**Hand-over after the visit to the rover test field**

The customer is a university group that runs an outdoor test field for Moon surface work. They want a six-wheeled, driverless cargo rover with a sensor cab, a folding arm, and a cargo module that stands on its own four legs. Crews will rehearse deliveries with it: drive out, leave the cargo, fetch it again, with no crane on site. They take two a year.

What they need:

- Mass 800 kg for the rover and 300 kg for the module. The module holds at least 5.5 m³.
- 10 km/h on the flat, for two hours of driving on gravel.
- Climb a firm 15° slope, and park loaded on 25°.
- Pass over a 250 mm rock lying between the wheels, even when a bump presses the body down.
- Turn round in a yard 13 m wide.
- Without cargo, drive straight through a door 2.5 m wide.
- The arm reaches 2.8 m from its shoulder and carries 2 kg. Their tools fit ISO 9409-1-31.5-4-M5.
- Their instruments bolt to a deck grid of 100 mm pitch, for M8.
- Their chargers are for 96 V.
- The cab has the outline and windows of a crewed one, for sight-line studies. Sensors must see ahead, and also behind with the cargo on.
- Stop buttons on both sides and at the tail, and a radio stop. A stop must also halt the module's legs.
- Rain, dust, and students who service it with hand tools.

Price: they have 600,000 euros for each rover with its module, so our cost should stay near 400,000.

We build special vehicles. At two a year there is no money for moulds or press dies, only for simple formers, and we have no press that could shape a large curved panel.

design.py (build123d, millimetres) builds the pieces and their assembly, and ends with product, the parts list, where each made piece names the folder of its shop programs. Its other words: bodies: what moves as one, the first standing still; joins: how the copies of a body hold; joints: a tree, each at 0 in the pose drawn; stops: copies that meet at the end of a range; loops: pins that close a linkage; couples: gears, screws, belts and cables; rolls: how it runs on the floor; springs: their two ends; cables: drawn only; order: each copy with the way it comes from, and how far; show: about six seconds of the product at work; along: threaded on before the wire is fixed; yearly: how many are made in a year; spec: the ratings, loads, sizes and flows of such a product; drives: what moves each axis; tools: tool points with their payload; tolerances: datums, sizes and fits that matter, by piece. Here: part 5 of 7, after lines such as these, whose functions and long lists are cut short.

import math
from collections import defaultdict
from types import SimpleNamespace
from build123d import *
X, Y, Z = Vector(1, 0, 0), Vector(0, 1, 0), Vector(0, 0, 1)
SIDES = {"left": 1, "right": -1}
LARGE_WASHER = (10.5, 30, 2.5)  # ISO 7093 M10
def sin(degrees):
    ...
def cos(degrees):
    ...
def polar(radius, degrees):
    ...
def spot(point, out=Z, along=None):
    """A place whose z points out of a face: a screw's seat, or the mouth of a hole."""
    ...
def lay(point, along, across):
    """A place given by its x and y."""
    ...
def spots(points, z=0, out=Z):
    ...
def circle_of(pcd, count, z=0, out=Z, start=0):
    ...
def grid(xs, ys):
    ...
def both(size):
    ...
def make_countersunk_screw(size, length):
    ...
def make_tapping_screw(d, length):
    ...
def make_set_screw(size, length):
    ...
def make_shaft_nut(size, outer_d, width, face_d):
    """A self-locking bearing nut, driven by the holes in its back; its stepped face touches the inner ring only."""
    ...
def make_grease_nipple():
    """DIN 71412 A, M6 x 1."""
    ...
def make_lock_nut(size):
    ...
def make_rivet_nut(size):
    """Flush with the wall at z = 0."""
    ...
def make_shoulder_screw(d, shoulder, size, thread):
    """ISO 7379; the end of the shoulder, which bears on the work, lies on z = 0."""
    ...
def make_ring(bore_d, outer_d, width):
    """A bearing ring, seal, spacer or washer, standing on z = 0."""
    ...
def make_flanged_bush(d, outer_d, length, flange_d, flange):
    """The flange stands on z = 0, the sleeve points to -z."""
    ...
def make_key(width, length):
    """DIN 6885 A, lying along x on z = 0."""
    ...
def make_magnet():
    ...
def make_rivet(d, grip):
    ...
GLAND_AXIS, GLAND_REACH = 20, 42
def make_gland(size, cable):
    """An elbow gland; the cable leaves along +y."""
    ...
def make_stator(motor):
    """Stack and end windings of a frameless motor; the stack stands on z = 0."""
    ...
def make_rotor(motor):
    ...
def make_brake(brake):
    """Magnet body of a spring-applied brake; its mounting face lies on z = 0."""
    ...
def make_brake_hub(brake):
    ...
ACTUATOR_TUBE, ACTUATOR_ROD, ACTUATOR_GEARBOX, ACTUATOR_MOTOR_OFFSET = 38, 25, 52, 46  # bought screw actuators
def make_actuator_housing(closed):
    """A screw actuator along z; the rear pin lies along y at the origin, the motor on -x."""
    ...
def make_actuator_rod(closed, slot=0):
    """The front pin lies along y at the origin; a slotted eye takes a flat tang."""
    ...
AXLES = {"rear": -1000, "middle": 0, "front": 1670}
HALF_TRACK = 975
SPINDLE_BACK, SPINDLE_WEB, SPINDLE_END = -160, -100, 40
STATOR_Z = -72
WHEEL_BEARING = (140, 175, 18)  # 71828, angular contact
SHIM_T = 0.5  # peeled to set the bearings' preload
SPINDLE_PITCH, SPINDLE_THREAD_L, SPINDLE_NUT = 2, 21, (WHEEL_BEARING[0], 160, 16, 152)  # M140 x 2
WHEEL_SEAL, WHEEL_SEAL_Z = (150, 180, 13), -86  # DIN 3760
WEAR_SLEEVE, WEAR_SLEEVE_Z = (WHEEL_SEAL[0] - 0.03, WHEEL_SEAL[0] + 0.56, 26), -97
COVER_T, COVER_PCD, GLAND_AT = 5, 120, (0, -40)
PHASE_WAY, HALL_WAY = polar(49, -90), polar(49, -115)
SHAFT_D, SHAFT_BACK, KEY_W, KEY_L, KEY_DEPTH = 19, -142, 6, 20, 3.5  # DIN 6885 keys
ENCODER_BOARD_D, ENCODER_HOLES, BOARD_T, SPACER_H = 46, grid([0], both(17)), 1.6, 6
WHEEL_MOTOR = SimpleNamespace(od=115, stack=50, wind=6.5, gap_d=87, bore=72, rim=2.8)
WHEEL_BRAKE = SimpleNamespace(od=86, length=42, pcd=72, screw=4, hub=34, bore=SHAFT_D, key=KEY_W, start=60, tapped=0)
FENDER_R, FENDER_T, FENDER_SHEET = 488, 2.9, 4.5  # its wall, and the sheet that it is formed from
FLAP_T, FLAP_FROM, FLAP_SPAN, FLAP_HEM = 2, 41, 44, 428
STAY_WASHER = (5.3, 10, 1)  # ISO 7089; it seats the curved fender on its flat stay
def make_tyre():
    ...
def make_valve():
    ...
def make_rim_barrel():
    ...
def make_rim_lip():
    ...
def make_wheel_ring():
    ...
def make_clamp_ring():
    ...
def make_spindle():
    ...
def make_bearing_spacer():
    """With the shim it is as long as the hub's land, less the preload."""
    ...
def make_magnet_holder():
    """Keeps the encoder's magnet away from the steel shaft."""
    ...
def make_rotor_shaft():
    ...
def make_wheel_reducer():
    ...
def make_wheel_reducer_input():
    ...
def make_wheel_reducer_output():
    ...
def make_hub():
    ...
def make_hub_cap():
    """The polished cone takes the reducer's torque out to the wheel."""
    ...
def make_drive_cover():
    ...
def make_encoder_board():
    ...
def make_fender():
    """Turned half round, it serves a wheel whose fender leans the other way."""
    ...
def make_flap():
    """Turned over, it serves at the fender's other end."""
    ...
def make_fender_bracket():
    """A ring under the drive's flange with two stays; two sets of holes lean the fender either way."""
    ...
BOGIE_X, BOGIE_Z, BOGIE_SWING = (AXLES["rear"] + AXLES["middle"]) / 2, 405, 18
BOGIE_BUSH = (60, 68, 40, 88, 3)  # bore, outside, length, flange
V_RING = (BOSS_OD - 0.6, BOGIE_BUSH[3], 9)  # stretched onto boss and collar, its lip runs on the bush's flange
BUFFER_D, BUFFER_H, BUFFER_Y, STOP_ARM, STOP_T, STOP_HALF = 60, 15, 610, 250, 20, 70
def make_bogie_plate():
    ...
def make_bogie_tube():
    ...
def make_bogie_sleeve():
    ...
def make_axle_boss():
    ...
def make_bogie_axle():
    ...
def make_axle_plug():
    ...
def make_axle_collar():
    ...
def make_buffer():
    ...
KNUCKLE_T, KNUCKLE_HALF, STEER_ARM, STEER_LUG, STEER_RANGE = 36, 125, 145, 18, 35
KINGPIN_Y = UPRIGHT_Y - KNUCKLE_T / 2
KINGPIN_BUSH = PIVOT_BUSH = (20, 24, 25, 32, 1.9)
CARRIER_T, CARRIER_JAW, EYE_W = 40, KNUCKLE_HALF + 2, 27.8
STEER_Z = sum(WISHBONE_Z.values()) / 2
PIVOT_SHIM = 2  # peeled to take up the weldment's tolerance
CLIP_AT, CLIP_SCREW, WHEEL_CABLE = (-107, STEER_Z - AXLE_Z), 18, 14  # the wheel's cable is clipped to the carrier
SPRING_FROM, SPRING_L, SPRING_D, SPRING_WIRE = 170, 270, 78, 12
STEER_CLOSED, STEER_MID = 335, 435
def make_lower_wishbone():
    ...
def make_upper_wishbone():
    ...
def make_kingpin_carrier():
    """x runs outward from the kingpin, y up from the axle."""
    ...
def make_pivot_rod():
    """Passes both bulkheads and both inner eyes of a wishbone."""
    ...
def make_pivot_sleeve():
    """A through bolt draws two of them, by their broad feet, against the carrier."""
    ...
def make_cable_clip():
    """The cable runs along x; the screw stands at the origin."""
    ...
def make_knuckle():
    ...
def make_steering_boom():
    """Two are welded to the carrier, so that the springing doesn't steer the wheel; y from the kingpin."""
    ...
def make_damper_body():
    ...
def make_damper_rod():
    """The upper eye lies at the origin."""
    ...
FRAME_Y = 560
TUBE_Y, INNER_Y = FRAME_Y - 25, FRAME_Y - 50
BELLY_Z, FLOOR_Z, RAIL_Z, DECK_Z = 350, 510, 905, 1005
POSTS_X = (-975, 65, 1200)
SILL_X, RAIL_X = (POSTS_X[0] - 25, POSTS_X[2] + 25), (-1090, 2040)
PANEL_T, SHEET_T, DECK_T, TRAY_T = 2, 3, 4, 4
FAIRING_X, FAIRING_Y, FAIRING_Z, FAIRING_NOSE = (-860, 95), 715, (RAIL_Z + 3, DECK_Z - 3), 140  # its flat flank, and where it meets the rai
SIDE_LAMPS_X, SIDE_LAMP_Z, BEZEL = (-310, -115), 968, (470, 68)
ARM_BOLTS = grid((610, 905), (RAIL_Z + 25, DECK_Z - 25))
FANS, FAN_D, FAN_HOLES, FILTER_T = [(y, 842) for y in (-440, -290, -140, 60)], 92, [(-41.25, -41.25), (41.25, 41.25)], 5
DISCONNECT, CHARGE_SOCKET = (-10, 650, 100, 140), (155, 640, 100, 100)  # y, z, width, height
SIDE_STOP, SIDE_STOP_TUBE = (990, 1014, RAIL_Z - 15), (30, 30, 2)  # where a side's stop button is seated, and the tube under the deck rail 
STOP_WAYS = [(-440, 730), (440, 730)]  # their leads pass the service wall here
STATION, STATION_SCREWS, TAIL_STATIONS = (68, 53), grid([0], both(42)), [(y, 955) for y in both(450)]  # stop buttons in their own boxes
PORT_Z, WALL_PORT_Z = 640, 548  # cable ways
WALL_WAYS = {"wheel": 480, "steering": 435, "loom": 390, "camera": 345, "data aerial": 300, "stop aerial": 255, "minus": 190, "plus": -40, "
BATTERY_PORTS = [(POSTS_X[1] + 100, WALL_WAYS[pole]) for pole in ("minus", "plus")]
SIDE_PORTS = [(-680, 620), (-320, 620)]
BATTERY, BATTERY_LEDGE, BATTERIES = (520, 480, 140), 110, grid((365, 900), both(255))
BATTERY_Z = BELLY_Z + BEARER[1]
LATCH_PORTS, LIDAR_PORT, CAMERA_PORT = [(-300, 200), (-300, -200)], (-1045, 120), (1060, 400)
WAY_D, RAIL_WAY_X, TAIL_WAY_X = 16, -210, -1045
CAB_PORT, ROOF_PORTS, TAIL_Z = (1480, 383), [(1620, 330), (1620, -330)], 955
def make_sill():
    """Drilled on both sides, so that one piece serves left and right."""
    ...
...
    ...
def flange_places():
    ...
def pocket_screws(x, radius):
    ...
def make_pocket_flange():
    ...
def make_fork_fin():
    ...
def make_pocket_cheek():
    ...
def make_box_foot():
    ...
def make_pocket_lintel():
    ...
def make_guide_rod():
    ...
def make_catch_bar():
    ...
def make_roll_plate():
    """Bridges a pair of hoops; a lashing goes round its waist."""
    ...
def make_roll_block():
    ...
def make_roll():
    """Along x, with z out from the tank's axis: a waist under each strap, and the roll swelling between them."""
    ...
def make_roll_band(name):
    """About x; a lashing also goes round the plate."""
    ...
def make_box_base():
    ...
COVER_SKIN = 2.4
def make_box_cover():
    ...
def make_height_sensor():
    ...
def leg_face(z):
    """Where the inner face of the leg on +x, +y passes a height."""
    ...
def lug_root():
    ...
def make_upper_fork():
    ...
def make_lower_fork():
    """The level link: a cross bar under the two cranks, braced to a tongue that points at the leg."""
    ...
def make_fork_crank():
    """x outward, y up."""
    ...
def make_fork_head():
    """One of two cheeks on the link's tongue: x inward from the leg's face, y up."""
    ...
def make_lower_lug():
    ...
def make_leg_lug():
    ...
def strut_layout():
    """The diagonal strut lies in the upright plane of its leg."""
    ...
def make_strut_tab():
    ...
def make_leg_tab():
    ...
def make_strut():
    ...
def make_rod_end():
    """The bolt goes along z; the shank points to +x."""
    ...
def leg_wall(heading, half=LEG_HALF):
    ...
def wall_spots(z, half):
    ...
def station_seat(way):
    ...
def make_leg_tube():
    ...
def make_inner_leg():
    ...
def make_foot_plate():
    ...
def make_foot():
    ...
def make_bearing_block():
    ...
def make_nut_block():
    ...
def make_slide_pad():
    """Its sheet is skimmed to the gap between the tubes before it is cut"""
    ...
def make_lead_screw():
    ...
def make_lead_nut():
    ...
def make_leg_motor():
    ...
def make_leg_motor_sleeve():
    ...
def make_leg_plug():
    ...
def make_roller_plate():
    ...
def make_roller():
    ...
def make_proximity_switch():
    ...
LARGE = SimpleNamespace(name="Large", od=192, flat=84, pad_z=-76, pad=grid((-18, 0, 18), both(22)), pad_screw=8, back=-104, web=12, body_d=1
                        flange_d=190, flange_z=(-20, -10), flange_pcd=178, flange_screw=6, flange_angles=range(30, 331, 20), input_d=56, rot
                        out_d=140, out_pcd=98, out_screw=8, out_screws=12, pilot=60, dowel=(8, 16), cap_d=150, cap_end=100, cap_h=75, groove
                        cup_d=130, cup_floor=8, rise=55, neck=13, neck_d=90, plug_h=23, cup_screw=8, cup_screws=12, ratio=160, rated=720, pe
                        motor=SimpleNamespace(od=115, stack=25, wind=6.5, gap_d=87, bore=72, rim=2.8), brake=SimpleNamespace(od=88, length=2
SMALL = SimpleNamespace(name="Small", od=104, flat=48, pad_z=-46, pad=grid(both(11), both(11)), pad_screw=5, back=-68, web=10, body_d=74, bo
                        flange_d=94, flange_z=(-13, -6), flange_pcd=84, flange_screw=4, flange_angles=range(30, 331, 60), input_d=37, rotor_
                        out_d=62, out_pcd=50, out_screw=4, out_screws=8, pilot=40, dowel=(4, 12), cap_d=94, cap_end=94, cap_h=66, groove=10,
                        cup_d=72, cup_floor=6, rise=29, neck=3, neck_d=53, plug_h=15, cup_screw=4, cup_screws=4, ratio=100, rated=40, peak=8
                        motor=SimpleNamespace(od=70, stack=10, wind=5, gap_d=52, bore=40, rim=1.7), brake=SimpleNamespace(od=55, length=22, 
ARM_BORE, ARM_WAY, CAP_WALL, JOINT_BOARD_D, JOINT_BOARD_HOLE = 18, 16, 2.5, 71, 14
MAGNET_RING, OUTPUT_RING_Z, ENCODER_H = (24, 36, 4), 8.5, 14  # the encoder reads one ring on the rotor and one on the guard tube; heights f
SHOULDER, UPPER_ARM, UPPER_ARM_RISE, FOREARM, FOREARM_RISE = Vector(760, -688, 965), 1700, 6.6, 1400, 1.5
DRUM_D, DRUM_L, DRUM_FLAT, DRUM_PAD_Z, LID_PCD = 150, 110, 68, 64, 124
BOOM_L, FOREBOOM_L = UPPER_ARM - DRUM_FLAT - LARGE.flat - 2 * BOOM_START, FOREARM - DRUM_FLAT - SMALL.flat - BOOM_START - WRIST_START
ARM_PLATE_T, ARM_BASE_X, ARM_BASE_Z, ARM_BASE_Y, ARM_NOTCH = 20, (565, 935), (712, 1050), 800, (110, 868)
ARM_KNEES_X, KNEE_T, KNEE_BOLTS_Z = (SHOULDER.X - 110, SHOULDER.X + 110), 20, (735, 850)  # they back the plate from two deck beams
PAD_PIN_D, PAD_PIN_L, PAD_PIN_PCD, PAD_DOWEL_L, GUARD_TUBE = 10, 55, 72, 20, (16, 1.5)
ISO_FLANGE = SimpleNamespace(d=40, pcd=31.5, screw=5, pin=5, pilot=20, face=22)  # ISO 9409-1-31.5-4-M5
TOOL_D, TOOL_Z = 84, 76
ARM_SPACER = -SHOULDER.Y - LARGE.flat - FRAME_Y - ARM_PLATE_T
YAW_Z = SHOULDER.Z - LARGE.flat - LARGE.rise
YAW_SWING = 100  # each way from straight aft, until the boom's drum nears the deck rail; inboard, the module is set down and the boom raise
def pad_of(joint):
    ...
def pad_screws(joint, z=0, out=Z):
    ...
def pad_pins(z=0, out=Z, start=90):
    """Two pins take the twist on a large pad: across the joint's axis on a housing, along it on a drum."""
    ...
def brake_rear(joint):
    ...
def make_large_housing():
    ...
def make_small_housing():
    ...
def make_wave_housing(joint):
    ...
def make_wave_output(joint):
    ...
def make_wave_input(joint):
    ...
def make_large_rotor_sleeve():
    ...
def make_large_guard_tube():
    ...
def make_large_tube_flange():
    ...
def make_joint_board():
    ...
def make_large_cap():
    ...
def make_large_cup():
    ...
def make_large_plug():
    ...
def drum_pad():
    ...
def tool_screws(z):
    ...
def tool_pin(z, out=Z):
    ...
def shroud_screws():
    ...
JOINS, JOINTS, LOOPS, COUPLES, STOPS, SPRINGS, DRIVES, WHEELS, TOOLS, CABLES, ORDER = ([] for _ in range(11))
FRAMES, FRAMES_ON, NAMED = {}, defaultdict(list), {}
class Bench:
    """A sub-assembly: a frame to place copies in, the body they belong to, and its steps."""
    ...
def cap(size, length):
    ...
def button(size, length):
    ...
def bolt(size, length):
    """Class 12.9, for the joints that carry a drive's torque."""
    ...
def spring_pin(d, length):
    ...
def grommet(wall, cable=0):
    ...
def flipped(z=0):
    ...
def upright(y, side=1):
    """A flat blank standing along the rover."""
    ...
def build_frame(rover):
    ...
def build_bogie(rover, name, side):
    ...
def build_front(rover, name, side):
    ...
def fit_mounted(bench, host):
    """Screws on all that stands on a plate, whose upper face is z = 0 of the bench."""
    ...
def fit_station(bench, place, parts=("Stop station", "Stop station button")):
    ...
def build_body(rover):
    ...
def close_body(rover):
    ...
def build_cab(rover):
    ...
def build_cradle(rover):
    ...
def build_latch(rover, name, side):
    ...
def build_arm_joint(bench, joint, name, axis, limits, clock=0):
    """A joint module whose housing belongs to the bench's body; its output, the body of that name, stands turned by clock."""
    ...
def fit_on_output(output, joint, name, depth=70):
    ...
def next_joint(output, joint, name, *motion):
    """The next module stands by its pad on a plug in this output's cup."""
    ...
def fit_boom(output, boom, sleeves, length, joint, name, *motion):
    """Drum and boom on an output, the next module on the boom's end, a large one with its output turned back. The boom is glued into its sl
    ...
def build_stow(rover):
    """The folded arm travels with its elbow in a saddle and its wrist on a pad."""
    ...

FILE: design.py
def build_arm(rover):
    arm = rover.aside()
    arm.fit("Arm plate", upright(FRAME_Y + ARM_PLATE_T / 2, -1))
    base = arm.aside(spot((SHOULDER.X, SHOULDER.Y, YAW_Z), Z, Y))
    yaw = build_arm_joint(base, LARGE, "arm yaw", Z, list(both(YAW_SWING)), 180)
    shoulder = next_joint(yaw, LARGE, "arm shoulder", -Z, [0, 150], -90 - UPPER_ARM_RISE)
    arm.add("arm yaw", base, Z, 380)
    pad = arm.within(base.frame * pad_of(LARGE))
    spacer = pad.fit("Arm spacer", way=-Y, travel=300)
    pad.pin("Spring pin", pad_pins(ARM_SPACER + ARM_PLATE_T - PAD_PIN_L), spacer, 80)
    pad.screw(bolt(8, 60), pad_screws(LARGE, ARM_SPACER + ARM_PLATE_T), 80)
    elbow = fit_boom(Bench(shoulder.frame, shoulder.body, arm.steps), "Upper boom", ("Boom sleeve", "Boom sleeve"), BOOM_L, LARGE, "arm elbow", Z, [-170, 170], -UPPER_ARM_RISE - FOREARM_RISE)
    pitch = fit_boom(elbow, "Fore boom", ("Forearm sleeve", "Wrist sleeve"), FOREBOOM_L, SMALL, "wrist pitch", Z, [-180, 180], 180)
    swing = next_joint(pitch, SMALL, "wrist yaw", Z, [-180, 180], -90)
    roll = next_joint(swing, SMALL, "wrist roll", Z, [-180, 180])
    roll.pin(spring_pin(ISO_FLANGE.pin, 12), tool_pin(ISO_FLANGE.face - 6), fit_on_output(roll, SMALL, "Tool flange"))
    TOOLS.append({"on": roll.fit("Tool changer", travel=30), "at": roll.point((0, 0, TOOL_Z)), "payload_kg": 2})
    roll.screw(bolt(ISO_FLANGE.screw, 16), tool_screws(ISO_FLANGE.face + 8))
    rover.add("arm", arm, [Z * 5, -Y * 1200])
    outside = lambda points: [spot((x, -FRAME_Y - ARM_PLATE_T, z), -Y) for x, z in points]
    rover.screw(bolt(10, 45), outside(grid(ARM_KNEES_X, KNEE_BOLTS_Z)), 50)
    rover.screw(cap(10, 70), [spot((x, -INNER_Y, z), Y) for x, z in ARM_BOLTS], 80, Vector(0, 1500, -380))
    shroud = rover.aside()
    pan = shroud.fit("Shroud pan")
    shroud.fit("Shroud face", upright(ARM_BASE_Y + SHEET_T / 2, -1), -Y, 30, weld=[pan, shroud.fit("Shroud lid", travel=30, weld=pan)])
    rover.add("arm shroud", shroud, -Y, 700)
    rover.screw(button(4, 12), shroud_screws())


def on_skin(x, angle, radius=0, side=1):
    """x outward from the module's axis, y round it, z along it."""
    out, round_it = Vector(0, side * cos(angle), sin(angle)), Vector(0, -side * sin(angle), cos(angle))
    return lay(X * x + out * radius, out, round_it)


def build_leg(module, name, end, side):
    flip = lambda v: Vector(end * v.X, side * v.Y, v.Z)
    out = flip(Vector(polar(1, LEG_YAW)))
    place = spot(flip(Vector(LEG_TOP)), Z * cos(LEG_TILT) - out * sin(LEG_TILT), out * cos(LEG_TILT) + Z * sin(LEG_TILT))
    leg, slide, spin, strut = module.aside(place), f"{name} leg", f"{name} leg screw", strut_layout()
    FRAMES[slide] = leg
    tube = leg.fit("Leg tube")
    level = leg.within(place.inverse())
    lug, knuckle = spot(flip(lug_root()), Z, -out), lay(flip(leg_face(HEAD_Z)), -out, Z)
    level.fit("Leg lug", lug, -out, weld=tube)
    level.fit("Lower lug", knuckle, -out, weld=tube)
    level.fit("Leg tab", lay(flip(leg_face(STRUT_Z)), flip(strut.inward), flip(strut.across.cross(strut.inward))), -out, weld=tube)
    for z, heading in ROLLER_LEVELS:
        for way in (0, 180):
            leg.fit("Roller plate", Location(leg_wall(heading + way, LEG_HALF + COLLAR_T / 2)) * Pos(0, z, 0), (*polar(1, heading + way), 0), 60, weld=tube)
    inner = leg.aside(body=slide)
    stem = inner.fit("Inner leg")
    sole = inner.fit("Foot plate", Pos(0, 0, -LEG_L - FOOT_T / 2), -Z, 60, weld=stem)
    inner.fit("Foot", Pos(0, 0, -LEG_L - FOOT_T), -Z, 60)
    inner.fit("Nut block", travel=80)
    for seat in wall_spots(INNER_TOP - NUT_BLOCK_H / 2, LEG_INNER[0] / 2):
        pad = inner.within(spot(seat.position, seat.position - Z * seat.position.Z, Z.cross(seat.position)))
        pad.fit("Slide pad", travel=30)
        pad.screw("Countersunk screw", [Pos(0, 0, SLIDE_PAD[2] - 0.78)])
    spindle = inner.aside(body=spin)
    drive = [spindle.place("Lead screw"), spindle.place("Lead nut", Pos(0, 0, INNER_TOP), slide)]
    spindle.step(drive)
    washer = spindle.fit("Large washer", flipped(SCREW_END), -Z, 20)
    spindle.screw(bolt(10, 20), [flipped(SCREW_END - LARGE_WASHER[2])])
    inner.add(f"{name} leg spindle", spindle, Z, 1450)
    inner.screw(cap(5, 20), circle_of(NUT_PCD, 2, INNER_TOP + 10, start=45), 230)
    head = leg.aside()
    holder = head.fit("Bearing block")
    rings = head.unit([("Leg bearing outer ring", None), ("Leg bearing inner ring", spin)], Pos(0, 0, BLOCK_Z[0]), -Z, 40)
    JOINS.extend([[rings[0], holder, "press"], [rings[1], drive[0], "press"]])
    head.screw("Keeper washer", circle_of(KEEPER_PCD, 2, BLOCK_Z[0], -Z, 135))
    head.screw(button(5, 10), circle_of(KEEPER_PCD, 2, BLOCK_Z[0] - KEEPER_WASHER[2], -Z, 135))
    turning = inner.within(body=spin)
    turning.fit("Thrust collar", Pos(0, 0, BLOCK_Z[0] - THRUST_COLLAR[2]), Z, 130)
    inner.add(f"{name} leg bearing", head, Z, 130)
    turning.fit("Thrust collar", Pos(0, 0, NUT_SEAT - THRUST_COLLAR[2]), Z, 110)
    turning.fit("Bearing nut", Pos(0, 0, NUT_SEAT), Z, 110)
    leg.add(f"{name} inner leg", inner, -Z, 2300)
    leg.screw(cap(8, 14), wall_spots(sum(BLOCK_Z) / 2, LEG_HALF))
    motor = leg.unit([("Leg motor", None), ("Leg motor sleeve", spin)], travel=150)
    leg.screw(cap(6, 80), circle_of(GEARBOX_PCD, 2, BLOCK_Z[1] + 70, start=45), 160)
    leg.fit("Leg plug", travel=70, press=tube)  # it grips by ribs, which are left off
    for z, heading in ROLLER_LEVELS:
        for way in (0, 180):
            wall = leg.within(Location(leg_wall(heading + way)) * Pos(ROLLER_R, z, 0))
            wall.fit("Roller", Pos(0, 0, -LEG_HALF), X, 60)
            wall.screw("Roller pin", [Pos(0, 0, -2 * LEG_HALF)], 130)
    leg.screw("Proximity switch", [spot((-LEG_HALF, y, z), -X) for y, z in SWITCHES])
    if end < 0:  # each rear leg has a stop button on the flank that looks aft
        fit_station(leg, station_seat(side))
        if side > 0:
            fit_station(leg, station_seat(-side), ["Key box"])
    leg.joint(slide, "module", -Z, kind="slide", range=[0, LEG_STROKE])
    STOPS.extend([{"joint": slide, "at": 0, "between": [sole, tube]}, {"joint": slide, "at": LEG_STROKE, "between": [drive[1], washer]}])
    leg.joint(spin, "module")
    COUPLES.append({"follows": spin, "drive": slide, "ratio": 360 / LEG_LEAD, "between": drive, "unit": True})
    DRIVES.append({"joint": slide, "by": motor, "rated": 3000, "peak": 4500, "speed": 15, "brake": False})  # worm and lead screw lock themselves
    cranked, jaws = module.aside(), FORK_T / 2 + 0.2 + HEAD_T
    bar = cranked.fit("Lower fork", lay((0, 0, LINK_Z), X * end, Y * side))
    for x, way in zip(BANDS_X, (1, -1)):
        cranked.fit("Fork crank", lay((end * (x + way * (FIN_T + FORK_T) / 2), 0, 0), Y * side, Z), travel=30, weld=bar)
        cranked.within(knuckle).fit("Fork head", Pos(0, 0, way * (jaws - HEAD_T / 2)), Z * way, 30, weld=bar)
    module.add(f"{name} lower fork", cranked, Y * side, 300)
    module.fit("Upper fork", lay((0, 0, FORK_Z["Upper"]), X * end, Y * side), Y * side, 300)
    for z in FORK_Z.values():
        pin = side * math.sqrt(PIN_R ** 2 - z ** 2)
        module.screw(cap(10, 30), [spot((end * (x + way * FIN_T / 2), pin, z), X * (end * way)) for x, way in zip(BANDS_X, (-1, 1))])
    module.add(slide, leg, out, 300)
    across = flip(strut.across)
    module.screw(cap(8, 30), [lug * hole for hole in spots(LUG_SCREWS, LUG[1] / 2 + FORK_T)], then=across * 700)
    module.within(knuckle).screw(cap(10, 55), spots(HEAD_BOLTS, jaws), 60)
    module.within(knuckle).screw("Lock nut M10", spots(HEAD_BOLTS, -jaws, -Z), 25)
    low, high = (flip(point) + across * ((STRUT_TAB[1] + ROD_END_W) / 2) for point in (strut.low, strut.high))
    brace, along = module.aside(), (high - low).normalized()
    brace.fit("Strut", spot((low + high) / 2, along))
    for point, way in ((low, along), (high, -along)):
        brace.fit("Rod end", spot(point, across, way), -way, 30)
    module.add(f"{name} strut", brace, across, 40)
    module.screw(cap(8, 20), [spot(point + across * (ROD_END_W / 2), across) for point in (low, high)])

def build_module(rover):
    module = rover.aside(Pos(TANK_X, 0, TANK_Z), "module")
    FRAMES["module"] = module
    shell = module.fit("Tank shell")
    hoops, ends, strut = {}, [end * x for end in (-1, 1) for x in BANDS_X], strut_layout()
    bridges, crest = {}, Rot(ROLL_ANGLE - 90, 0, 0)
    for name, side in SIDES.items():
        half, turned = module.aside(), Rot(0, 0, 90 - 90 * side)
        facing = half.within(turned)
        gusset = facing.fit("Gusset")
        for end, hand in ((1, "Left-hand strap"), (-1, "Right-hand strap")):
            strap = facing.fit(hand, way=Y, weld=gusset)
            for x in BANDS_X:
                hoops[side, side * end * x] = facing.fit("Side band", Pos(end * x, 0, 0) * Rot((90 + SPLIT_ANGLE) / 2, 0, 0), -Y, 1000, weld=strap)
        for end in (1, -1):
            flip, pair = lambda v: Vector(end * v.X, side * v.Y, v.Z), [hoops[side, end * x] for x in BANDS_X]
            for level, z in FORK_Z.items():
                pad = half.fit(f"{level} pad", Pos(end * sum(BANDS_X) / 2, 0, 0) * turned, Y * side, weld=pair)
                for x in BANDS_X:
                    half.fit("Fork fin", on_skin(end * x, math.degrees(math.asin(z / PIN_R)), 0, side), Y * side, weld=pad)
            half.fit("Strut tab", spot(flip(strut.root), flip(strut.across), flip(strut.way)), Y * side, weld=pad)
        middle = sum(CHEEK_ANGLES) / 2
        cheeks = [half.fit("Pocket cheek", on_skin(x, middle, 0, side), Y * side, weld=gusset) for x in both(CHEEK_X)]
        for x in flange_places():
            facing.fit("Pocket flange", Pos(x, 0, 0), Y, weld=cheeks[side * x > 0])
            facing.screw(button(5, 6), pocket_screws(x, TANK_R + 2 * BAND_T), 15)
        pocket = half.within(on_skin(0, middle, 0, side))
        pocket.fit("Pocket lintel", lay((TANK_R + 30, TANK_R * sin(CHEEK_ANGLES[0] - middle) - 12, 0), Z, X), X, weld=cheeks)
        for x, cheek in zip(both(CHEEK_X), cheeks):
            pocket.fit("Guide rod", spot((TANK_R + CHEEK_H + 6, 0, x * side), Y), X, weld=cheek)
        if side > 0:
            feet = [half.fit("Box foot", on_skin(x, BOX_ANGLE), Z, weld=hoops[1, x]) for x in BANDS_X]
            base = half.fit("Box base", on_skin(BOX_X, BOX_ANGLE, BOX_R + BOX_T / 2) * lay((0, 0, 0), Z, -Y), weld=feet)
        else:
            for end in (1, -1):
                bridges[end] = half.within(crest).fit("Roll plate", Pos(end * sum(BANDS_X) / 2, 0, ROLL_SEAT - ROLL_PLATE[2] / 2), weld=[hoops[-1, end * x] for x in BANDS_X])
                for x, y in grid(BANDS_X, both((ROLL_PLATE[0] - ROLL_BLOCK[2]) / 2 - 2)):
                    half.within(crest).fit("Roll block", lay((end * x, y, ROLL_SEAT), X, Z), travel=50, weld=bridges[end])
        bar = half.within(on_skin(0, CATCH_ANGLE, CATCH_R, side))
        bar.fit("Catch bar", way=-Y, travel=150)
        bar.screw(cap(10, 20), [spot((0, 0, z), Z * z) for z in both(CHEEK_X + CHEEK_T / 2)])
        module.add(f"{name} hoops", half, Y * side + Z * 0.35, 1100)
    for x in ends:
        belly = module.fit("Belly band", Pos(x, 0, 0) * Rot(-90, 0, 0), -Z, 400)
        for angle, side in ((SPLIT_ANGLE, 1), (SPLIT_ANGLE, -1), (90, 1)):
            ear = module.within(on_skin(x, angle, EAR_BOLT_R, side))
            ear.screw(cap(8, 25), [spot((0, -EAR_GAP / 2 - BAND_T, 0), -Y)], 30)
            ear.screw("Lock nut M8", [spot((0, EAR_GAP / 2 + BAND_T, 0), Y)], 15)
    module.screw("Tapping screw", tank_screws(BAND_T))
    module.within(vent_seat()).fit("Vent", travel=30, snap=shell)
    top = module.within(crest)
    roll = top.fit("Roll")
    for name, (_, places) in ROLL_BANDS.items():
        for x in places:
            top.fit(name, Pos(x, 0, ROLL[x][0]), tie=[roll, bridges[1 if x > 0 else -1]] if "lashing" in name else roll)
            top.steps[-1] = {"put": top.steps[-1]["put"], "in_place": "wound"}
    box = module.within(on_skin(BOX_X, BOX_ANGLE, BOX_R + BOX_T) * spot((0, 0, 0), X, Z))
    FRAMES["box"] = box
    box.fit(grommet(BOX_T), Pos(*BOX_PORT, -BOX_T / 2), Z, 30, snap=base)
    fit_mounted(box, "module box")
    box.fit("Box cover", travel=120)
    box.screw(button(4, 8), spots(BOX_SCREWS, COVER_SKIN))
    module.fit("Height sensor", spot((BANDS_X[1], 0, -TANK_R - BAND_T), -Z, X), -Z, 40, glue=belly)
    for (fore, end), (name, side) in ((a, b) for a in (("front", 1), ("rear", -1)) for b in SIDES.items()):
        build_leg(module, f"{name} {fore}", end, side)
    rover.add("module", module, Z, 1500)
    # The module lies in its saddles, and once the latches are open its own four legs lift it out
    rover.joint("module", "chassis", Z, (TANK_X, 0, TANK_Z), "slide", range=[0, 250], loose=True, after={f"{name} latch": LATCH_STROKE for name in SIDES})


def build_rover():
    rover = Bench()
    build_frame(rover)
    rover.fit("Bogie axle", spot((BOGIE_X, 0, BOGIE_Z), Y, X), Y, 1800)
    build_body(rover)
    build_stow(rover)
    build_cradle(rover)
    close_body(rover)
    for name, side in SIDES.items():
        build_bogie(rover, name, side)
        build_front(rover, name, side)
    build_cab(rover)
    build_module(rover)
    for name, side in SIDES.items():
        build_latch(rover, name, side)
    build_arm(rover)
    x, y, z = SIDE_STOP
    for side in SIDES.values():
        fit_station(rover, spot((x, side * y, z), Y * side, Z))
    ORDER.extend(rover.steps)


build_rover()
LEGS, MODULE_LIFT = [f"{name} {fore} leg" for fore in ("front", "rear") for name in SIDES], 200
LEG_TOUCH = math.floor((TANK_Z + LEG_TOP[2] - 50 * sin(LEG_TILT)) / cos(LEG_TILT) - LEG_L - FOOT_T - 55)


# ---------------------------------------------------------------- cables
def cable(d, *runs, finish="black rubber"):
    """Each run is (bench, point, point, ...), the corners of the way; they are rounded to three diameters where there is room."""
    corners = [(bench.body, Vector(bench.point(point))) for bench, *points in runs for point in points]
    legs = [b - a for (_, a), (_, b) in zip(corners, corners[1:])]
    through = [(*corners[0], legs[0])]
    for (body, corner), before, after in zip(corners[1:], legs, legs[1:]):
        reach = min(max(3 * d * math.tan(math.radians(before.get_angle(after) / 2)), d), 0.48 * before.length, 0.48 * after.length)
        through += [(body, corner - before.normalized() * reach, before), (body, corner + after.normalized() * reach, after)]
    through.append((*corners[-1], legs[-1]))
    CABLES.append({"d": d, "finish": finish, "through": [[body, [round(v, 1) for v in point], [round(v, 3) for v in way.normalized()]] for body, point, way in through]})


ROVER, POWER, SIGNAL = Bench(), "#d9661a rubber", "grey rubber"
BATTERY_LEAD_Z = 45  # the module's battery and contactor face each other with their main terminals, and a straight lead joins them
BOX_LANE_Z = 55  # the leads that leave the module's box run at this height; that of the key box starts there, at the battery's end
TERMINALS, LEVELS = defaultdict(int), iter(range(625, 890, 3))


def terminal(name, copy=1):
    """The next free terminal on top of a unit: two rows, at its ends."""
    (length, width, height), k = UNITS[name], TERMINALS[name, copy]
    TERMINALS[name, copy] += 1
    return Vector(FRAMES[name, copy].point(((-1) ** k * (length / 2 - 10), (k // 2 + 1) // 2 * (-1) ** (k // 2) * min(12, width / 8), height)))


def plug(name, copy, which):
    return Vector(FRAMES[name, copy].point((*PLUGS[name][which], BOARD_T)))


def over(start, *points, level=None):
    """Up from a terminal, and across at a level of its own to above the first of the points."""
    z = level or next(LEVELS)
    return [start, (start.X, start.Y, z), *([(*tuple(points[0])[:2], z)] if abs(tuple(points[0])[2] - z) > 10 else []), *points]


def link(d, start, *points, finish="black rubber"):
    cable(d, (ROVER, *over(start, *points)), finish=finish)


def along_bay(y, end):
    """From the electrics bay through the service wall, and along the floor of the open bay."""
    floor = FLOOR_Z + 10
    return [(0, y, WALL_PORT_Z), (150, y, WALL_PORT_Z), (250, y, floor), (end, y, floor)]


def to_front(y, port_y, z=PORT_Z):
    return [*along_bay(y, 1020), (1140, port_y, z), (1300, port_y, z)]


def wire_sensing(bench, copy, *sockets):
    """The cores from a bridge board's small sockets join the motor's cable, the last one laid, above its plug."""
    motor = CABLES[-1]["through"]
    for which in sockets:
        a, b = ((bench.frame.inverse() * Pos(plug("Bridge board", copy, name))).position for name in (which, "Motor"))
        cable(3, (bench, a, a + Z * 14, b + Z * 14, b + Z * 24), finish=SIGNAL)
        CABLES[-1]["through"] += motor[1:]


def wire_power():
    (rear, _), (front, _), z = BATTERIES[0], BATTERIES[2], BATTERY_Z + BATTERY[2] - 30
    riser, ((up, minus), (_, plus)) = BATTERY[0] / 2 - BATTERY_LEDGE, BATTERY_PORTS
    for y in both(255):
        cable(12, (ROVER, (rear + riser, y, z), (front - riser, y, z)), finish=POWER)
    cable(12, (ROVER, (front + riser, -100, z), (front + riser + 70, -100, z), (front + riser + 70, 100, z), (front + riser, 100, z)), finish=POWER)
    back, (y, level, *_) = POSTS_X[1] + 25 + DECK_T - SOCKET_DEPTH, DISCONNECT
    for pole, ends in ((minus, [(-40, minus, WALL_PORT_Z)]), (plus, [(-10, plus, WALL_PORT_Z), (-10, y - 20, level - 30), (back, y - 20, level - 30)])):
        cable(12, (ROVER, (rear - riser, pole, z), (up, pole, z), (up, pole, WALL_PORT_Z), *ends), finish=POWER)
    link(12, terminal("Contactor", 2), (-15, y + 20, level + 30), (back, y + 20, level + 30), finish=POWER)
    link(5, terminal("Converter 12 V"), (5, y - 20, level + 30), (back, y - 20, level + 30), finish=POWER)
    link(5, terminal("Converter 12 V"), terminal("Contactor"), finish=POWER)
    link(12, terminal("Distribution block"), (-15, *CHARGE_SOCKET[:2]), (back, *CHARGE_SOCKET[:2]), finish=POWER)
    for name, copy in (("Contactor", 1), ("Contactor", 2), *(("Inverter", k) for k in range(1, 7)), ("Converter 24 V", 1), ("Converter 48 V", 1)):
        link(12 if name == "Contactor" else 11, terminal("Distribution block"), terminal(name, copy), finish=POWER)
    for name, d in (("Converter 24 V", 11), ("Converter 48 V", 8), ("Brake chopper", 8), ("Converter 12 V", 8), ("Computer", 6), ("Network switch", 5), ("Radio", 4), ("Stop radio", 4)):
        link(d, terminal("Fuse block"), terminal(name))
    for name in ("Computer", "Radio"):
        link(5, terminal("Network switch"), terminal(name), finish=SIGNAL)
    safety = lambda which: plug("Safety board", 1, which)
    link(4, terminal("Fuse block"), safety("12 V in"))
    link(6, terminal("Fuse block"), safety("Brake supply"))
    link(4, terminal("Computer"), safety("Computer"), finish=SIGNAL)
    for which in ("Radio stop", "Radio state"):
        link(4, terminal("Stop radio"), safety(which), finish=SIGNAL)
    for copy, which in ((1, "Minus contactor"), (2, "Plus contactor")):
        link(4, terminal("Contactor", copy), safety(which))
    for which, point in zip(("Right stop", "Left stop"), STOP_WAYS):  # under the arm's knees, then out through the button's tube
        x, y, z = SIDE_STOP
        link(6, safety(which), (10, *point), (x - 60, *point), (x, point[0], z), (x, math.copysign(y, point[0]), z))
    for which, (across, height) in zip(("Left tail stop", "Right tail stop"), TAIL_STATIONS):
        inside, outside = (math.copysign(y, -across) for y in (480, 600))  # through the deck rail, aft inside the fairing, and back through the rail
        link(4, safety(which), (RAIL_WAY_X, inside, TAIL_Z - 3.5), (RAIL_WAY_X, outside, TAIL_Z - 3.5), (TAIL_WAY_X, outside, height), (TAIL_WAY_X, -across, height), (RAIL_X[0] - DECK_T, -across, height))
    link(6, safety("Wheel brakes"), terminal("Inverter"))
    link(4, safety("Inverter enable"), terminal("Inverter"))
    chain = [("Computer", 1), *(("Inverter", k) for k in (1, 2, 3, 6, 5, 4))]
    for a, b in zip(chain, chain[1:]):
        link(6, terminal(*a), terminal(*b), finish=SIGNAL)
    for k in range(1, 5):
        link(6, terminal("Fuse block"), plug("Bridge board", k, "24 V in"))
        link(3, terminal("Computer") if k == 1 else plug("Bridge board", k - 1, "CAN out"), plug("Bridge board", k, "CAN in"), finish=SIGNAL)
    fans = [(POSTS_X[1] + 8, y, z - FAN_D / 2) for y, z in FANS]
    for fan in fans:
        cable(3, (ROVER, *over(terminal("Fuse block"), fan, level=780)))


def wire_drive(name, inverter, way, *carried):
    """One hybrid cable, split behind the gland into phases, Hall lines, brake and encoder."""
    drive, inside, elbow = FRAMES[f"{name} wheel"], Vector(*GLAND_AT, SPINDLE_BACK + 2), Vector(*GLAND_AT, SPINDLE_BACK - COVER_T - GLAND_AXIS)
    cable(WHEEL_CABLE, (ROVER, *over(terminal("Inverter", inverter), *way)), *carried, (drive, elbow + Y * (GLAND_REACH + 45), elbow + Y * GLAND_REACH), finish=POWER)
    for d, hole, finish in ((10, PHASE_WAY, POWER), (4, HALL_WAY, SIGNAL)):
        cable(d, (drive, inside, inside + Z * 2, (*hole, SPINDLE_BACK + 14), (*hole, STATOR_Z - WHEEL_MOTOR.wind)), finish=finish)
    cable(3, (drive, inside, inside + (6, 6, 6), (GLAND_AT[0] + 6, GLAND_AT[1] + 6, SPINDLE_WEB - WHEEL_BRAKE.length)))
    socket = Vector(*PLUGS["Encoder board"]["Inverter"], SPINDLE_BACK + SPACER_H + BOARD_T)
    cable(3, (drive, inside, inside + (4, 8, 10), socket + Z * 7, socket), finish=SIGNAL)


def wire_running_gear(name, side):
    first, front, gland_y = (4 if side > 0 else 1), AXLES["front"], side * (HALF_TRACK + SPINDLE_BACK - COVER_T - GLAND_AXIS)
    for k, (axle, (x, z)) in enumerate(zip(("rear", "middle"), SIDE_PORTS)):
        bogie, way = Bench(body=f"{name} bogie"), math.copysign(1, x - BOGIE_X)  # a bow of slack, then tied along the bogie
        wire_drive(f"{name} {axle}", first + k, [(x, side * 490, z), (x, side * 610, z)],
                   (bogie, (x, side * 720, z + 70), (x, side * 720, BOGIE_Z + 100), (BOGIE_X + way * (STOP_ARM + 60), gland_y, BOGIE_Z + 85), (AXLES[axle], gland_y, BOGIE_Z + 85)))
    clip, lane = Vector(front + CARRIER_T / 2 + WHEEL_CABLE / 2 + 2.1, side * (KINGPIN_Y + CLIP_AT[0]), STEER_Z), side * 445
    # ahead of the wishbones a loop takes the springing; from the clip the cable bows to the kingpin's axis, where steering twists it
    wire_drive(f"{name} front", first + 2, [*to_front(side * WALL_WAYS["wheel"], lane), (front + 75, lane, PORT_Z)],
               (Bench(body=f"{name} carrier"), (front + 75, side * 480, STEER_Z), (front + 75, side * 600, STEER_Z), clip - Y * (side * 45), clip + Y * (side * 55)))
    tail, between = KINGPIN_Y - STEER_MID, STEER_Z + 45
    motor = (front - STEER_ARM - ACTUATOR_MOTOR_OFFSET, side * (tail + 18), STEER_Z)
    cable(8, (ROVER, *over(plug("Bridge board", 3 if side > 0 else 4, "Motor"), *to_front(side * WALL_WAYS["steering"], side * 433)), (1330, side * 385, PORT_Z), (1330, side * 385, between)),
          (Bench(body=f"{name} steering actuator"), (motor[0], side * (tail - 22), between), (motor[0], side * (tail - 22), STEER_Z), motor))
    wire_sensing(ROVER, 3 if side > 0 else 4, "Position", "Brake")
    port = (TANK_X, side * 200)
    cable(6, (ROVER, *over(plug("Bridge board", 1 if side > 0 else 2, "Motor"), (*port, 1100))), (FRAMES[f"{name} latch"], (-120, 0, 40), (-ACTUATOR_MOTOR_OFFSET - 25, 0, 40)))
    wire_sensing(ROVER, 1 if side > 0 else 2, "Position")
    for k, x in enumerate(SIDE_LAMPS_X):
        way = RAIL_WAY_X - 3 + 6 * k
        link(4, terminal("Fuse block"), (way, side * 480, TAIL_Z + 1), (way, side * 620, TAIL_Z + 1), (x, side * 660, SIDE_LAMP_Z), (x, side * (FAIRING_Y + 2 * PANEL_T), SIDE_LAMP_Z))


def lead_of(name, copy, toward):
    """Where the lead leaves a mounted device on the side toward a point."""
    bench = FRAMES[name, copy]
    if name in STANDS:
        bench, half = bench.within(stand_face(name)), {"Lidar": LIDAR_D, "Camera": CAMERA[1], "Receiver": RECEIVER[1] - 4}[CARRIED[name]] / 2
    else:
        half = WORK_LAMP[1] / 2 + YOKE_T if name == "Work lamp" else 16
    return min(([Vector(bench.point((0, way * (half + out), 14))) for out in (0, 35)] for way in (1, -1)), key=lambda lead: (lead[1] - Vector(toward)).length)


def wire_sensors():
    lidar, (x, y) = lead_of("Lidar shelf", 1, (*LIDAR_PORT, DECK_Z + 500)), LIDAR_PORT
    link(6, terminal("Network switch"), (-915, 3, TAIL_Z), (x, 3, TAIL_Z), (x, y, TAIL_Z), (x, y, DECK_Z + 40), (lidar[1].X, y, DECK_Z + 40), *lidar[::-1], finish=SIGNAL)
    link(5, terminal("Network switch"), (-915, -3, TAIL_Z), (RAIL_X[0] + 25, -3, TAIL_Z), (RAIL_X[0] + 10, 0, TAIL_Z), (RAIL_X[0] - DECK_T, 0, TAIL_Z), finish=SIGNAL)
    camera = lead_of("Deck camera stand", 1, (*CAMERA_PORT, DECK_Z))
    link(6, terminal("Network switch"), *along_bay(WALL_WAYS["camera"], 1000), (CAMERA_PORT[0], WALL_WAYS["camera"], 700), (*CAMERA_PORT, 850), (*CAMERA_PORT, DECK_Z + 50), *camera[::-1], finish=SIGNAL)
    cab, floor = FRAMES["Junction box", 3], DECK_TOP
    link(14, terminal("Fuse block"), *to_front(WALL_WAYS["loom"], 385), (CAB_PORT[0], 385, PORT_Z), (CAB_PORT[0], 385, floor + 100), Vector(cab.point((0, 0, 100))), cab.point((0, 0, UNITS["Junction box"][2])))
    link(5, terminal("Network switch"), terminal("Fuse block"), finish=SIGNAL)
    for y in (*both(NOSE_LAMP_Y), 0):
        cable(5, (ROVER, *over(terminal("Junction box", 3), (2200, y, FASCIA_Z), (NOSE_X - FASCIA_DEPTH, y, FASCIA_Z), level=floor + 70)))
    cable(5, (ROVER, *over(terminal("Junction box", 3), *lead_of("Deck camera stand", 2, cab.point())[::-1], level=floor + 70)), finish=SIGNAL)
    roof = ROOF_Z + DECK_T
    for copy, (x, y) in enumerate(ROOF_PORTS, 1):
        wall, end = math.copysign(CAB_IN - 50, y), Vector(FRAMES["Junction box", copy].point((-25, 0, UNITS["Junction box"][2])))
        start = terminal("Junction box", 3)
        cable(12, (ROVER, start, start + Z * 90, (WAIST[0] - 60, wall, floor + 125), (WAIST[0] + 60, wall, WAIST[1]), (ROOF_X[0] + 100, wall, ROOF_Z - 60), (x, y, ROOF_Z - 60), (x, y, roof + 75), (end.X, y, roof + 75), end))
    for radio, antenna, way, shift, (x, y) in zip(("Radio", "Stop radio"), ANTENNA_H, ("data aerial", "stop aerial"), both(3.5), ROOF_PORTS[::-1]):  # unbroken coaxial leads
        wall, rise = math.copysign(CAB_IN - 62, y), (CAB_PORT[0] + shift, 374.5)
        link(6, terminal(radio), *to_front(WALL_WAYS[way], 374, PORT_Z + shift), (*rise, PORT_Z + shift), (*rise, floor + 140), (WAIST[0] - 60, wall, floor + 160), (WAIST[0] + 60, wall, WAIST[1]),
             (ROOF_X[0] + 100, wall, ROOF_Z - 75), (x - 9.5, y, ROOF_Z - 75), (x - 9.5, y, roof + 40), *lead_of(antenna, 1, (x, y, roof))[::-1])
    for name, copy in FRAMES_ON["roof"]:
        if name != "Junction box" and name not in ANTENNA_H:
            box = 1 if FRAMES[name, copy].point()[1] >= 0 else 2
            start = terminal("Junction box", box)
            cable(5, (ROVER, *over(start, *lead_of(name, copy, start)[::-1], level=roof + 55)))


def wire_arm():
    """The bus enters each joint by its pad, and leaves through its hollow shaft. Under the cap it is stripped to its cores, which bow down to their sockets."""
    joints = [("arm yaw", LARGE, None), ("arm shoulder", LARGE, None), ("arm elbow", LARGE, "Upper boom"), ("wrist pitch", SMALL, "Fore boom"), ("wrist yaw", SMALL, None), ("wrist roll", SMALL, None)]
    way = along_bay(WALL_WAYS["arm"], SHOULDER.X)
    link(4, terminal("Computer"), *way[:2], finish=SIGNAL)  # its CAN pair joins the bus at the wall
    runs = [(ROVER, *over(terminal("Fuse block"), *way, (SHOULDER.X, -470, FLOOR_Z + 60), (SHOULDER.X, -470, YAW_Z + LARGE.pad_z)))]
    for name, joint, boom in joints:
        bench, board = FRAMES[name], brake_rear(joint) - ENCODER_H - BOARD_T
        socket = lambda which, up=0, aside=0: (PLUGS["Joint board"][which][0], aside - PLUGS["Joint board"][which][1], board - up)
        if boom:
            runs.append((FRAMES[boom].within(drum_pad().inverse()), (0, 0, DRUM_PAD_Z)))
        groove, bow = joint.flat - joint.groove + joint.cable / 2 + 0.2, board - (joint.back - joint.cap_h + CAP_WALL) - 2
        cable(joint.cable, *runs, (bench, (groove, 0, joint.pad_z), (groove, 0, board)))
        runs = [(bench, (0, 0, board))]
        for which, root in (("48 V in", groove), ("48 V out", 0)):
            top = min(root, joint.cap_end / 2 - 5)
            for aside in both(2.5):
                cable(3, (bench, (root, aside * 0.6, board), (top, aside, board - bow), socket(which, bow, aside), socket(which, 0, aside)), finish=POWER)
            cable(2.5, (bench, (root, 0, board), (top, 0, board - bow + 4), socket("CAN", bow - 4), socket("CAN")), finish=SIGNAL)
        lead, winding = max(joint.lead_r, JOINT_BOARD_D / 2 + 4), joint.stator_z - joint.motor.wind
        for which, d, angle, finish in (("Motor", joint.lead_d - 1, -90, POWER), ("Hall sensors", 3, -150, SIGNAL)):
            cable(d, (bench, socket(which), socket(which, 18), (*polar(lead, angle), board - 18), (*polar(lead, angle), board + 8), (*polar(joint.lead_r, angle), joint.back - 4), (*polar(joint.lead_r, angle), winding)), finish=finish)
        for which, angle, r, z in (("Brake", -39, joint.brake.od / 2, joint.back - 12), ("Encoder", 150, LARGE.brake.pcd / 2 + 3, brake_rear(joint) - 6.5)):
            side = polar(max(r + 6, lead), angle)
            cable(2.5, (bench, socket(which), socket(which, 12), (*side, board - 12), (*side, z), (*polar(r, angle), z)))
    cable(SMALL.cable, *runs, (bench.within(body=name), (0, 0, ISO_FLANGE.face - 4)))


def wire_module():
    module, box, lane = FRAMES["module"], FRAMES["box"], BANDS_X[0] - BAND_W / 2 - 20
    inside = lambda point: box.frame.inverse() * Pos(point)
    skin = lambda x, angle, r=TANK_R + 8: (x, *polar(r, angle))

    def in_box(d, start, end):
        a, b = inside(start).position, inside(end).position
        cable(d, (box, a, (a.X, a.Y, 82), (b.X, b.Y, 82), b))

    def out_of_box(start, k):
        a, (x, y) = inside(start).position, BOX_PORT
        x, y = x + 9 * cos(45 * k), y + 9 * sin(45 * k)
        rise = [(a.X, a.Y, BOX_LANE_Z)] if round(a.Z) < BOX_LANE_Z else []
        return (box, a, *rise, (x, y, BOX_LANE_Z), (x, y, -28)), BOX_ANGLE + 9 + k / 2

    def to_leg(start, k, end, side, shift=0):
        """Over the tank's skin and the upper fork."""
        run, angle = out_of_box(start, k)
        last = 90 - side * (90 - PAD_ANGLES["Upper"][1] - 2)
        steps, root = math.ceil(abs(last - angle) / 8), lug_root() - Vector(polar(12 + shift / 2, LEG_YAW)) + Z * (45 + shift)
        return run, (module, skin(BOX_X + BOX_PORT[0], angle), *(skin(end * (lane - shift), angle + (last - angle) * j / steps) for j in range(steps + 1)),
                     skin(end * sum(BANDS_X) / 2, last, TANK_R + 8 + shift), (end * root.X, side * root.Y, root.Z))

    contactor = FRAMES["Module contactor", 1]
    battery_end = (contactor.frame.inverse() * FRAMES["Module battery", 1].frame).position.X + UNITS["Module battery"][0] / 2
    cable(7, (contactor, (battery_end, 0, BATTERY_LEAD_Z), (-UNITS["Module contactor"][0] / 2, 0, BATTERY_LEAD_Z)))
    for name in ("Module controller", "Module stop radio"):
        in_box(4, terminal("Module battery"), terminal(name))
    in_box(4, terminal("Module stop radio"), terminal("Module contactor"))
    face, key_lead = -LEG_HALF - 6, Vector(FRAMES["Module battery", 1].point((UNITS["Module battery"][0] / 2, 0, BOX_LANE_Z)))
    for k, (name, side, unit, copy, start) in enumerate((("left", 1, "Stop station", 3, terminal("Module stop radio")), ("right", -1, "Stop station", 4, terminal("Module stop radio")), ("left", 1, "Key box", 1, key_lead))):
        flank = side * (1 if unit == "Stop station" else -1)
        cable(5, *to_leg(start, 5 + k, -1, side, 7 + 6 * (unit == "Key box")), (FRAMES[f"{name} rear leg"], (face, flank * 49, -640), (face, flank * 49, STATION_Z + 220), (face - 4, flank * (LEG_HALF + 10), STATION_Z + 170)),
              (FRAMES[unit, copy], (flank * 24, 110, 10), (flank * 24, STATION[0] / 2, 10)))
    for k, (end, side, name) in enumerate((end, side, f"{name} {fore} leg") for fore, end in (("front", 1), ("rear", -1)) for name, side in SIDES.items()):
        in_box(5, terminal("Module contactor"), plug("Bridge board", 5 + k, "24 V in"))
        in_box(3, plug("Bridge board", 4 + k, "CAN out") if k else terminal("Module controller"), plug("Bridge board", 5 + k, "CAN in"))
        leg = FRAMES[name]
        cable(6, *to_leg(plug("Bridge board", 5 + k, "Motor"), k, end, side), (leg, (face, -38, -560), (face, -38, MOTOR_Z - 90), (-150, MOTOR_Y, MOTOR_Z - 90), (-150, MOTOR_Y, MOTOR_Z - 36)))
        wire_sensing(box, 5 + k, "Position", "End switches")
        for (y, z), x in zip(SWITCHES, (-130, -110)):
            cable(3, (leg, (-LEG_HALF - 28, y, z), (-LEG_HALF - 45, y, z), (face, y + 8, z + 60), (face, y + 8, MOTOR_Z - 70), (x, MOTOR_Y, MOTOR_Z - 70), (x, MOTOR_Y, MOTOR_Z - 36)), finish=SIGNAL)
    run, angle = out_of_box(terminal("Module controller"), 4)
    edge = BANDS_X[1] + BAND_W / 2 + 5
    cable(4, run, (module, skin(BOX_X + BOX_PORT[0], angle), *(skin(edge, a, TANK_R + 5) for a in range(round(angle), -90, -8)), skin(edge, -90), skin(BANDS_X[1] + 18, -90)), finish=SIGNAL)


wire_power()
for hand, sign in SIDES.items():
    wire_running_gear(hand, sign)
wire_sensors()
wire_arm()
wire_module()


if __name__ == "__main__":
    tyre = make_tyre()
    rim_barrel = make_rim_barrel()
    rim_lip = make_rim_lip()
    valve = make_valve()
    preload_shim = make_ring(WHEEL_BEARING[0] + 0.2, 154, SHIM_T)
    wheel_ring = make_wheel_ring()
    clamp_ring = make_clamp_ring()
    spindle = make_spindle()
    bearing_spacer = make_bearing_spacer()
    spindle_nut = make_shaft_nut(*SPINDLE_NUT)
    rotor_shaft = make_rotor_shaft()
    magnet_holder = make_magnet_holder()
    hub = make_hub()
    hub_cap = make_hub_cap()
    drive_cover = make_drive_cover()
    encoder_board = make_encoder_board()
    fender = make_fender()
    flap = make_flap()
    fender_bracket = make_fender_bracket()
    wheel_motor_stator = make_stator(WHEEL_MOTOR)
    wheel_motor_rotor = make_rotor(WHEEL_MOTOR)
    wheel_reducer = make_wheel_reducer()
    wheel_reducer_input = make_wheel_reducer_input()
    wheel_reducer_output = make_wheel_reducer_output()
    wheel_brake = make_brake(WHEEL_BRAKE)
    wheel_brake_hub = make_brake_hub(WHEEL_BRAKE)
    rotor_bearing_outer_ring = make_ring(27.1, 42, 12)
    rotor_bearing_inner_ring = make_ring(20, 27, 12)
    wheel_bearing_outer_ring = make_ring(155.1, *WHEEL_BEARING[1:])
    wheel_bearing_inner_ring = make_ring(WHEEL_BEARING[0], 155, WHEEL_BEARING[2])
    hub_seal = make_ring(WHEEL_SEAL[0], WHEEL_SEAL[1] + 0.4, WHEEL_SEAL[2])
    wear_sleeve = make_ring(*WEAR_SLEEVE)
    encoder_magnet = make_magnet()
    key = make_key(KEY_W, KEY_L)
    board_spacer = make_ring(3.2, 6, SPACER_H)
    cable_gland = make_gland(25, 14)
    stay_washer = make_ring(*STAY_WASHER)
    rivet = make_rivet(4, FENDER_T + FLAP_T)
    bogie_plate = make_bogie_plate()
    bogie_tube = make_bogie_tube()
    bogie_sleeve = make_bogie_sleeve()
    axle_boss = make_axle_boss()
    axle_collar = make_axle_collar()
    axle_plug = make_axle_plug()

    bogie_axle = make_bogie_axle()
    stop_arm = make_stop_arm()
    bogie_bush = make_flanged_bush(*BOGIE_BUSH)
    v_ring = make_ring(*V_RING)
    grease_nipple = make_grease_nipple()
    rubber_buffer = make_buffer()
    lower_wishbone = make_lower_wishbone()
    upper_wishbone = make_upper_wishbone()
    kingpin_carrier = make_kingpin_carrier()
    knuckle = make_knuckle()
    steering_boom = make_steering_boom()
    pivot_bush = make_flanged_bush(*PIVOT_BUSH)
    kingpin_bush = make_flanged_bush(*KINGPIN_BUSH)
    pivot_rod = make_pivot_rod()
    pivot_sleeve = make_pivot_sleeve()
    pivot_shim = make_ring(PIVOT_BUSH[0] + 0.1, PIVOT_BUSH[3], PIVOT_SHIM)
    large_washer = make_ring(*LARGE_WASHER)
    set_screw = make_set_screw(6, 12)
    cable_clip = make_cable_clip()
    kingpin = make_shoulder_screw(20, 30, 16, 22)
    long_clevis_pin = make_shoulder_screw(12, 75, 10, 16)
    clevis_pin_piece = make_shoulder_screw(12, 65, 10, 16)
    roller_pin = make_shoulder_screw(10, 120, 8, 13)
    damper_body = make_damper_body()
    damper_rod = make_damper_rod()
    damper_spring = make_ring(SPRING_D - 2 * SPRING_WIRE, SPRING_D, SPRING_L)
    steering_actuator = make_actuator_housing(STEER_CLOSED)
    steering_actuator_rod = make_actuator_rod(STEER_CLOSED)
    sill = make_sill()
    floor_beam = make_floor_beam()
    tray_bearer = make_tray_bearer()
    battery_bearer = make_battery_bearer()
    short_crush_sleeve = make_short_crush_sleeve()
    long_crush_sleeve = make_long_crush_sleeve()
    rivet_nut_m5 = make_rivet_nut(5)
    rivet_nut_m6 = make_rivet_nut(6)
    spring_pin = make_ring(6, PAD_PIN_D + 0.08, PAD_PIN_L)
    rear_spine = make_rear_spine()
    front_spine = make_front_spine()
    post = make_post()
    cable_bush = make_cable_bush()
    wall_seal = make_wall_seal()
    blanking_plug = make_blanking_plug()
    deck_rail = make_deck_rail()
    deck_beam = make_deck_beam()
    bulkhead = make_bulkhead()
    plain_damper_lug = make_plain_damper_lug()
    tapped_damper_lug = make_tapped_damper_lug()
    stop_plate = make_stop_plate()
    button_arm = make_button_arm()
    button_plate = make_button_plate()
    sill_bracket = make_sill_bracket()
    fairing_top = make_fairing_top()
    fairing_floor = make_fairing_floor()
    tail_floor = make_tail_floor()
    fairing_flank = make_fairing_flank()
    fairing_nose = make_fairing_nose()
    tail_flank = make_tail_flank()
    tail_lid = make_tail_lid()
    tail_ramp = make_tail_ramp()
    tail_wall = make_tail_wall()
    rear_skirt = make_rear_skirt()
    front_skirt = make_front_skirt()
    skirt_end = make_skirt_end()
    lamp_bezel = make_lamp_bezel()
    tail_plate = make_tail_plate()
    belly = make_belly()
    bay_floor = make_bay_floor()
    side_panel = make_side_panel()
    rear_wall = make_rear_wall()
    front_wall = make_front_wall()
    service_wall = make_service_wall()
    deck = make_deck()
    tray = make_tray()
    cab_side = make_cab_side()
    arch_strip = make_arch_strip()
    edge_trim = make_edge_trim()
    screen_frame = make_screen_frame()
    roof = make_roof()
    cab_floor = make_cab_floor()
    side_pane = make_side_pane()
    screen_pane = make_screen_pane()
    side_tape = make_glazing_tape(SIDE_PANE)
    screen_tape = make_glazing_tape(SCREEN_PANE)
    cab_cross_tube = make_cab_cross_tube()
    cab_front_post = make_cab_front_post()
    cab_rear_post = make_cab_rear_post()
    nose = make_nose()
    lamp_rim = make_lamp_rim()
    fascia = make_fascia()
    hood = make_hood()
    lip = make_lip()
    chin = make_chin()
    cowl_shoulder = make_cowl_shoulder()
    cowl_flank = make_cowl_flank()
    cowl_hem = make_cowl_hem()
    temple = make_temple()
    jaw_floor = make_jaw_floor()
    jowl = make_jowl()
    jowl_end = make_jowl_end()
    brow = make_brow()
    cheek = make_cheek()
    jaw = make_jaw()
    jaw_gusset = make_jaw_gusset()
    heel = make_heel()
    heel_bevel = make_heel_bevel()
    lidar_tower = make_lidar_tower()
    lidar_wedge = make_lidar_wedge()
    lidar_shelf = make_lidar_shelf()
    roof_camera_stand = make_roof_camera_stand()
    deck_camera_stand = make_deck_camera_stand()
    receiver_stand = make_receiver_stand()
    inverter = make_unit("Inverter")
    computer = make_unit("Computer")
    converter_24_v = make_unit("Converter 24 V")
    converter_48_v = make_unit("Converter 48 V")
    brake_chopper = make_unit("Brake chopper")
    converter_12_v = make_unit("Converter 12 V")
    network_switch = make_unit("Network switch")
    radio = make_unit("Radio")
    stop_radio = make_unit("Stop radio")
    contactor = make_unit("Contactor")
    module_battery = make_unit("Module battery")
    module_controller = make_unit("Module controller")
    module_contactor = make_unit("Module contactor")
    module_stop_radio = make_unit("Module stop radio")
    distribution_block = make_unit("Distribution block")
    fuse_block = make_unit("Fuse block")
    junction_box = make_unit("Junction box")
    lidar = make_lidar()
    lidar_window = make_lidar_window()
    camera = make_camera()
    receiver = make_receiver()
    flat_lamp = make_flat_lamp()
    flat_lamp_lens = make_flat_lamp_lens()
    work_lamp = make_work_lamp()
    work_lamp_lens = make_work_lamp_lens()
    long_antenna = make_antenna("Long antenna")
    short_antenna = make_antenna("Short antenna")
    battery = make_battery()
    fan = make_fan()
    fan_filter = make_fan_filter()
    exhaust_filter = make_exhaust_filter()
    service_disconnect = make_panel_socket(DISCONNECT)
    charge_socket = make_panel_socket(CHARGE_SOCKET)
    stop_station = make_station()
    stop_station_button = make_station_button()
    key_box = make_key_box()
    tapping_screw = make_tapping_screw(4.2, 13)
    countersunk_screw = make_countersunk_screw(6, 20)
    bridge_board = make_bridge_board()
    safety_board = make_safety_board()
    joint_board = make_joint_board()
    cradle = make_cradle()
    liner = make_liner()
    liner_screw = make_countersunk_screw(4, 16)
    lock_nut_m4 = make_lock_nut(4)
    saddle = make_saddle()
    cam_plate = make_cam_plate()
    cradle_bar = make_cradle_bar()
    wing_stiffener = make_wing_stiffener()
    hook = make_hook()
    latch_actuator = make_actuator_housing(LATCH_CLOSED)
    latch_actuator_rod = make_actuator_rod(LATCH_CLOSED, HOOK_T + 0.2)
    tank_shell = make_tank_shell()
    vent = make_vent()
    side_band = make_side_band()
    belly_band = make_belly_band()
    upper_pad = make_upper_pad()
    lower_pad = make_lower_pad()
    gusset = make_gusset()
    left_hand_strap = make_left_hand_strap()
    right_hand_strap = make_right_hand_strap()
    fork_fin = make_fork_fin()
    pocket_cheek = make_pocket_cheek()
    pocket_flange = make_pocket_flange()
    box_foot = make_box_foot()
    pocket_lintel = make_pocket_lintel()
    guide_rod = make_guide_rod()
    catch_bar = make_catch_bar()
    roll = make_roll()
    rear_lashing = make_roll_band("Rear lashing")
    small_roll_band = make_roll_band("Small roll band")
    large_roll_band = make_roll_band("Large roll band")
    front_lashing = make_roll_band("Front lashing")
    front_roll_band = make_roll_band("Front roll band")
    roll_plate = make_roll_plate()
    roll_block = make_roll_block()
    box_base = make_box_base()
    box_cover = make_box_cover()
    height_sensor = make_height_sensor()
    upper_fork = make_upper_fork()
    lower_fork = make_lower_fork()
    fork_crank = make_fork_crank()
    fork_head = make_fork_head()
    leg_lug = make_leg_lug()
    lower_lug = make_lower_lug()
    strut_tab = make_strut_tab()
    leg_tab = make_leg_tab()
    strut = make_strut()
    rod_end = make_rod_end()
    leg_tube = make_leg_tube()
    inner_leg = make_inner_leg()
    foot_plate = make_foot_plate()
    foot = make_foot()
    keeper_washer = make_ring(*KEEPER_WASHER)
    bearing_block = make_bearing_block()
    nut_block = make_nut_block()
    slide_pad = make_slide_pad()
    lead_screw = make_lead_screw()
    lead_nut = make_lead_nut()
    leg_motor = make_leg_motor()
    leg_motor_sleeve = make_leg_motor_sleeve()
    leg_bearing_outer_ring = make_ring(27.1, *LEG_BEARING[1:])
    leg_bearing_inner_ring = make_ring(LEG_BEARING[0], 27, LEG_BEARING[2])
    bearing_nut = make_shaft_nut(*LEG_NUT)
    thrust_collar = make_ring(THRUST_COLLAR[0] + 0.05, *THRUST_COLLAR[1:])
    leg_plug = make_leg_plug()
    roller_plate = make_roller_plate()
    roller = make_roller()
    proximity_switch = make_proximity_switch()
    large_housing = make_large_housing()
    large_motor_stator = make_stator(LARGE.motor)
    large_motor_rotor = make_rotor(LARGE.motor)
    large_reducer = make_wave_housing(LARGE)
    large_reducer_input = make_wave_input(LARGE)
    large_reducer_output = make_wave_output(LARGE)
    large_brake = make_brake(LARGE.brake)
    large_brake_hub = make_brake_hub(LARGE.brake)
    large_rotor_sleeve = make_large_rotor_sleeve()
    large_cap = make_large_cap()
    large_guard_tube = make_large_guard_tube()
    large_tube_flange = make_large_tube_flange()
    large_cup = make_large_cup()
    large_plug = make_large_plug()
    small_housing = make_small_housing()
    small_motor_stator = make_stator(SMALL.motor)
    small_motor_rotor = make_rotor(SMALL.motor)
    small_reducer = make_wave_housing(SMALL)
    small_reducer_input = make_wave_input(SMALL)
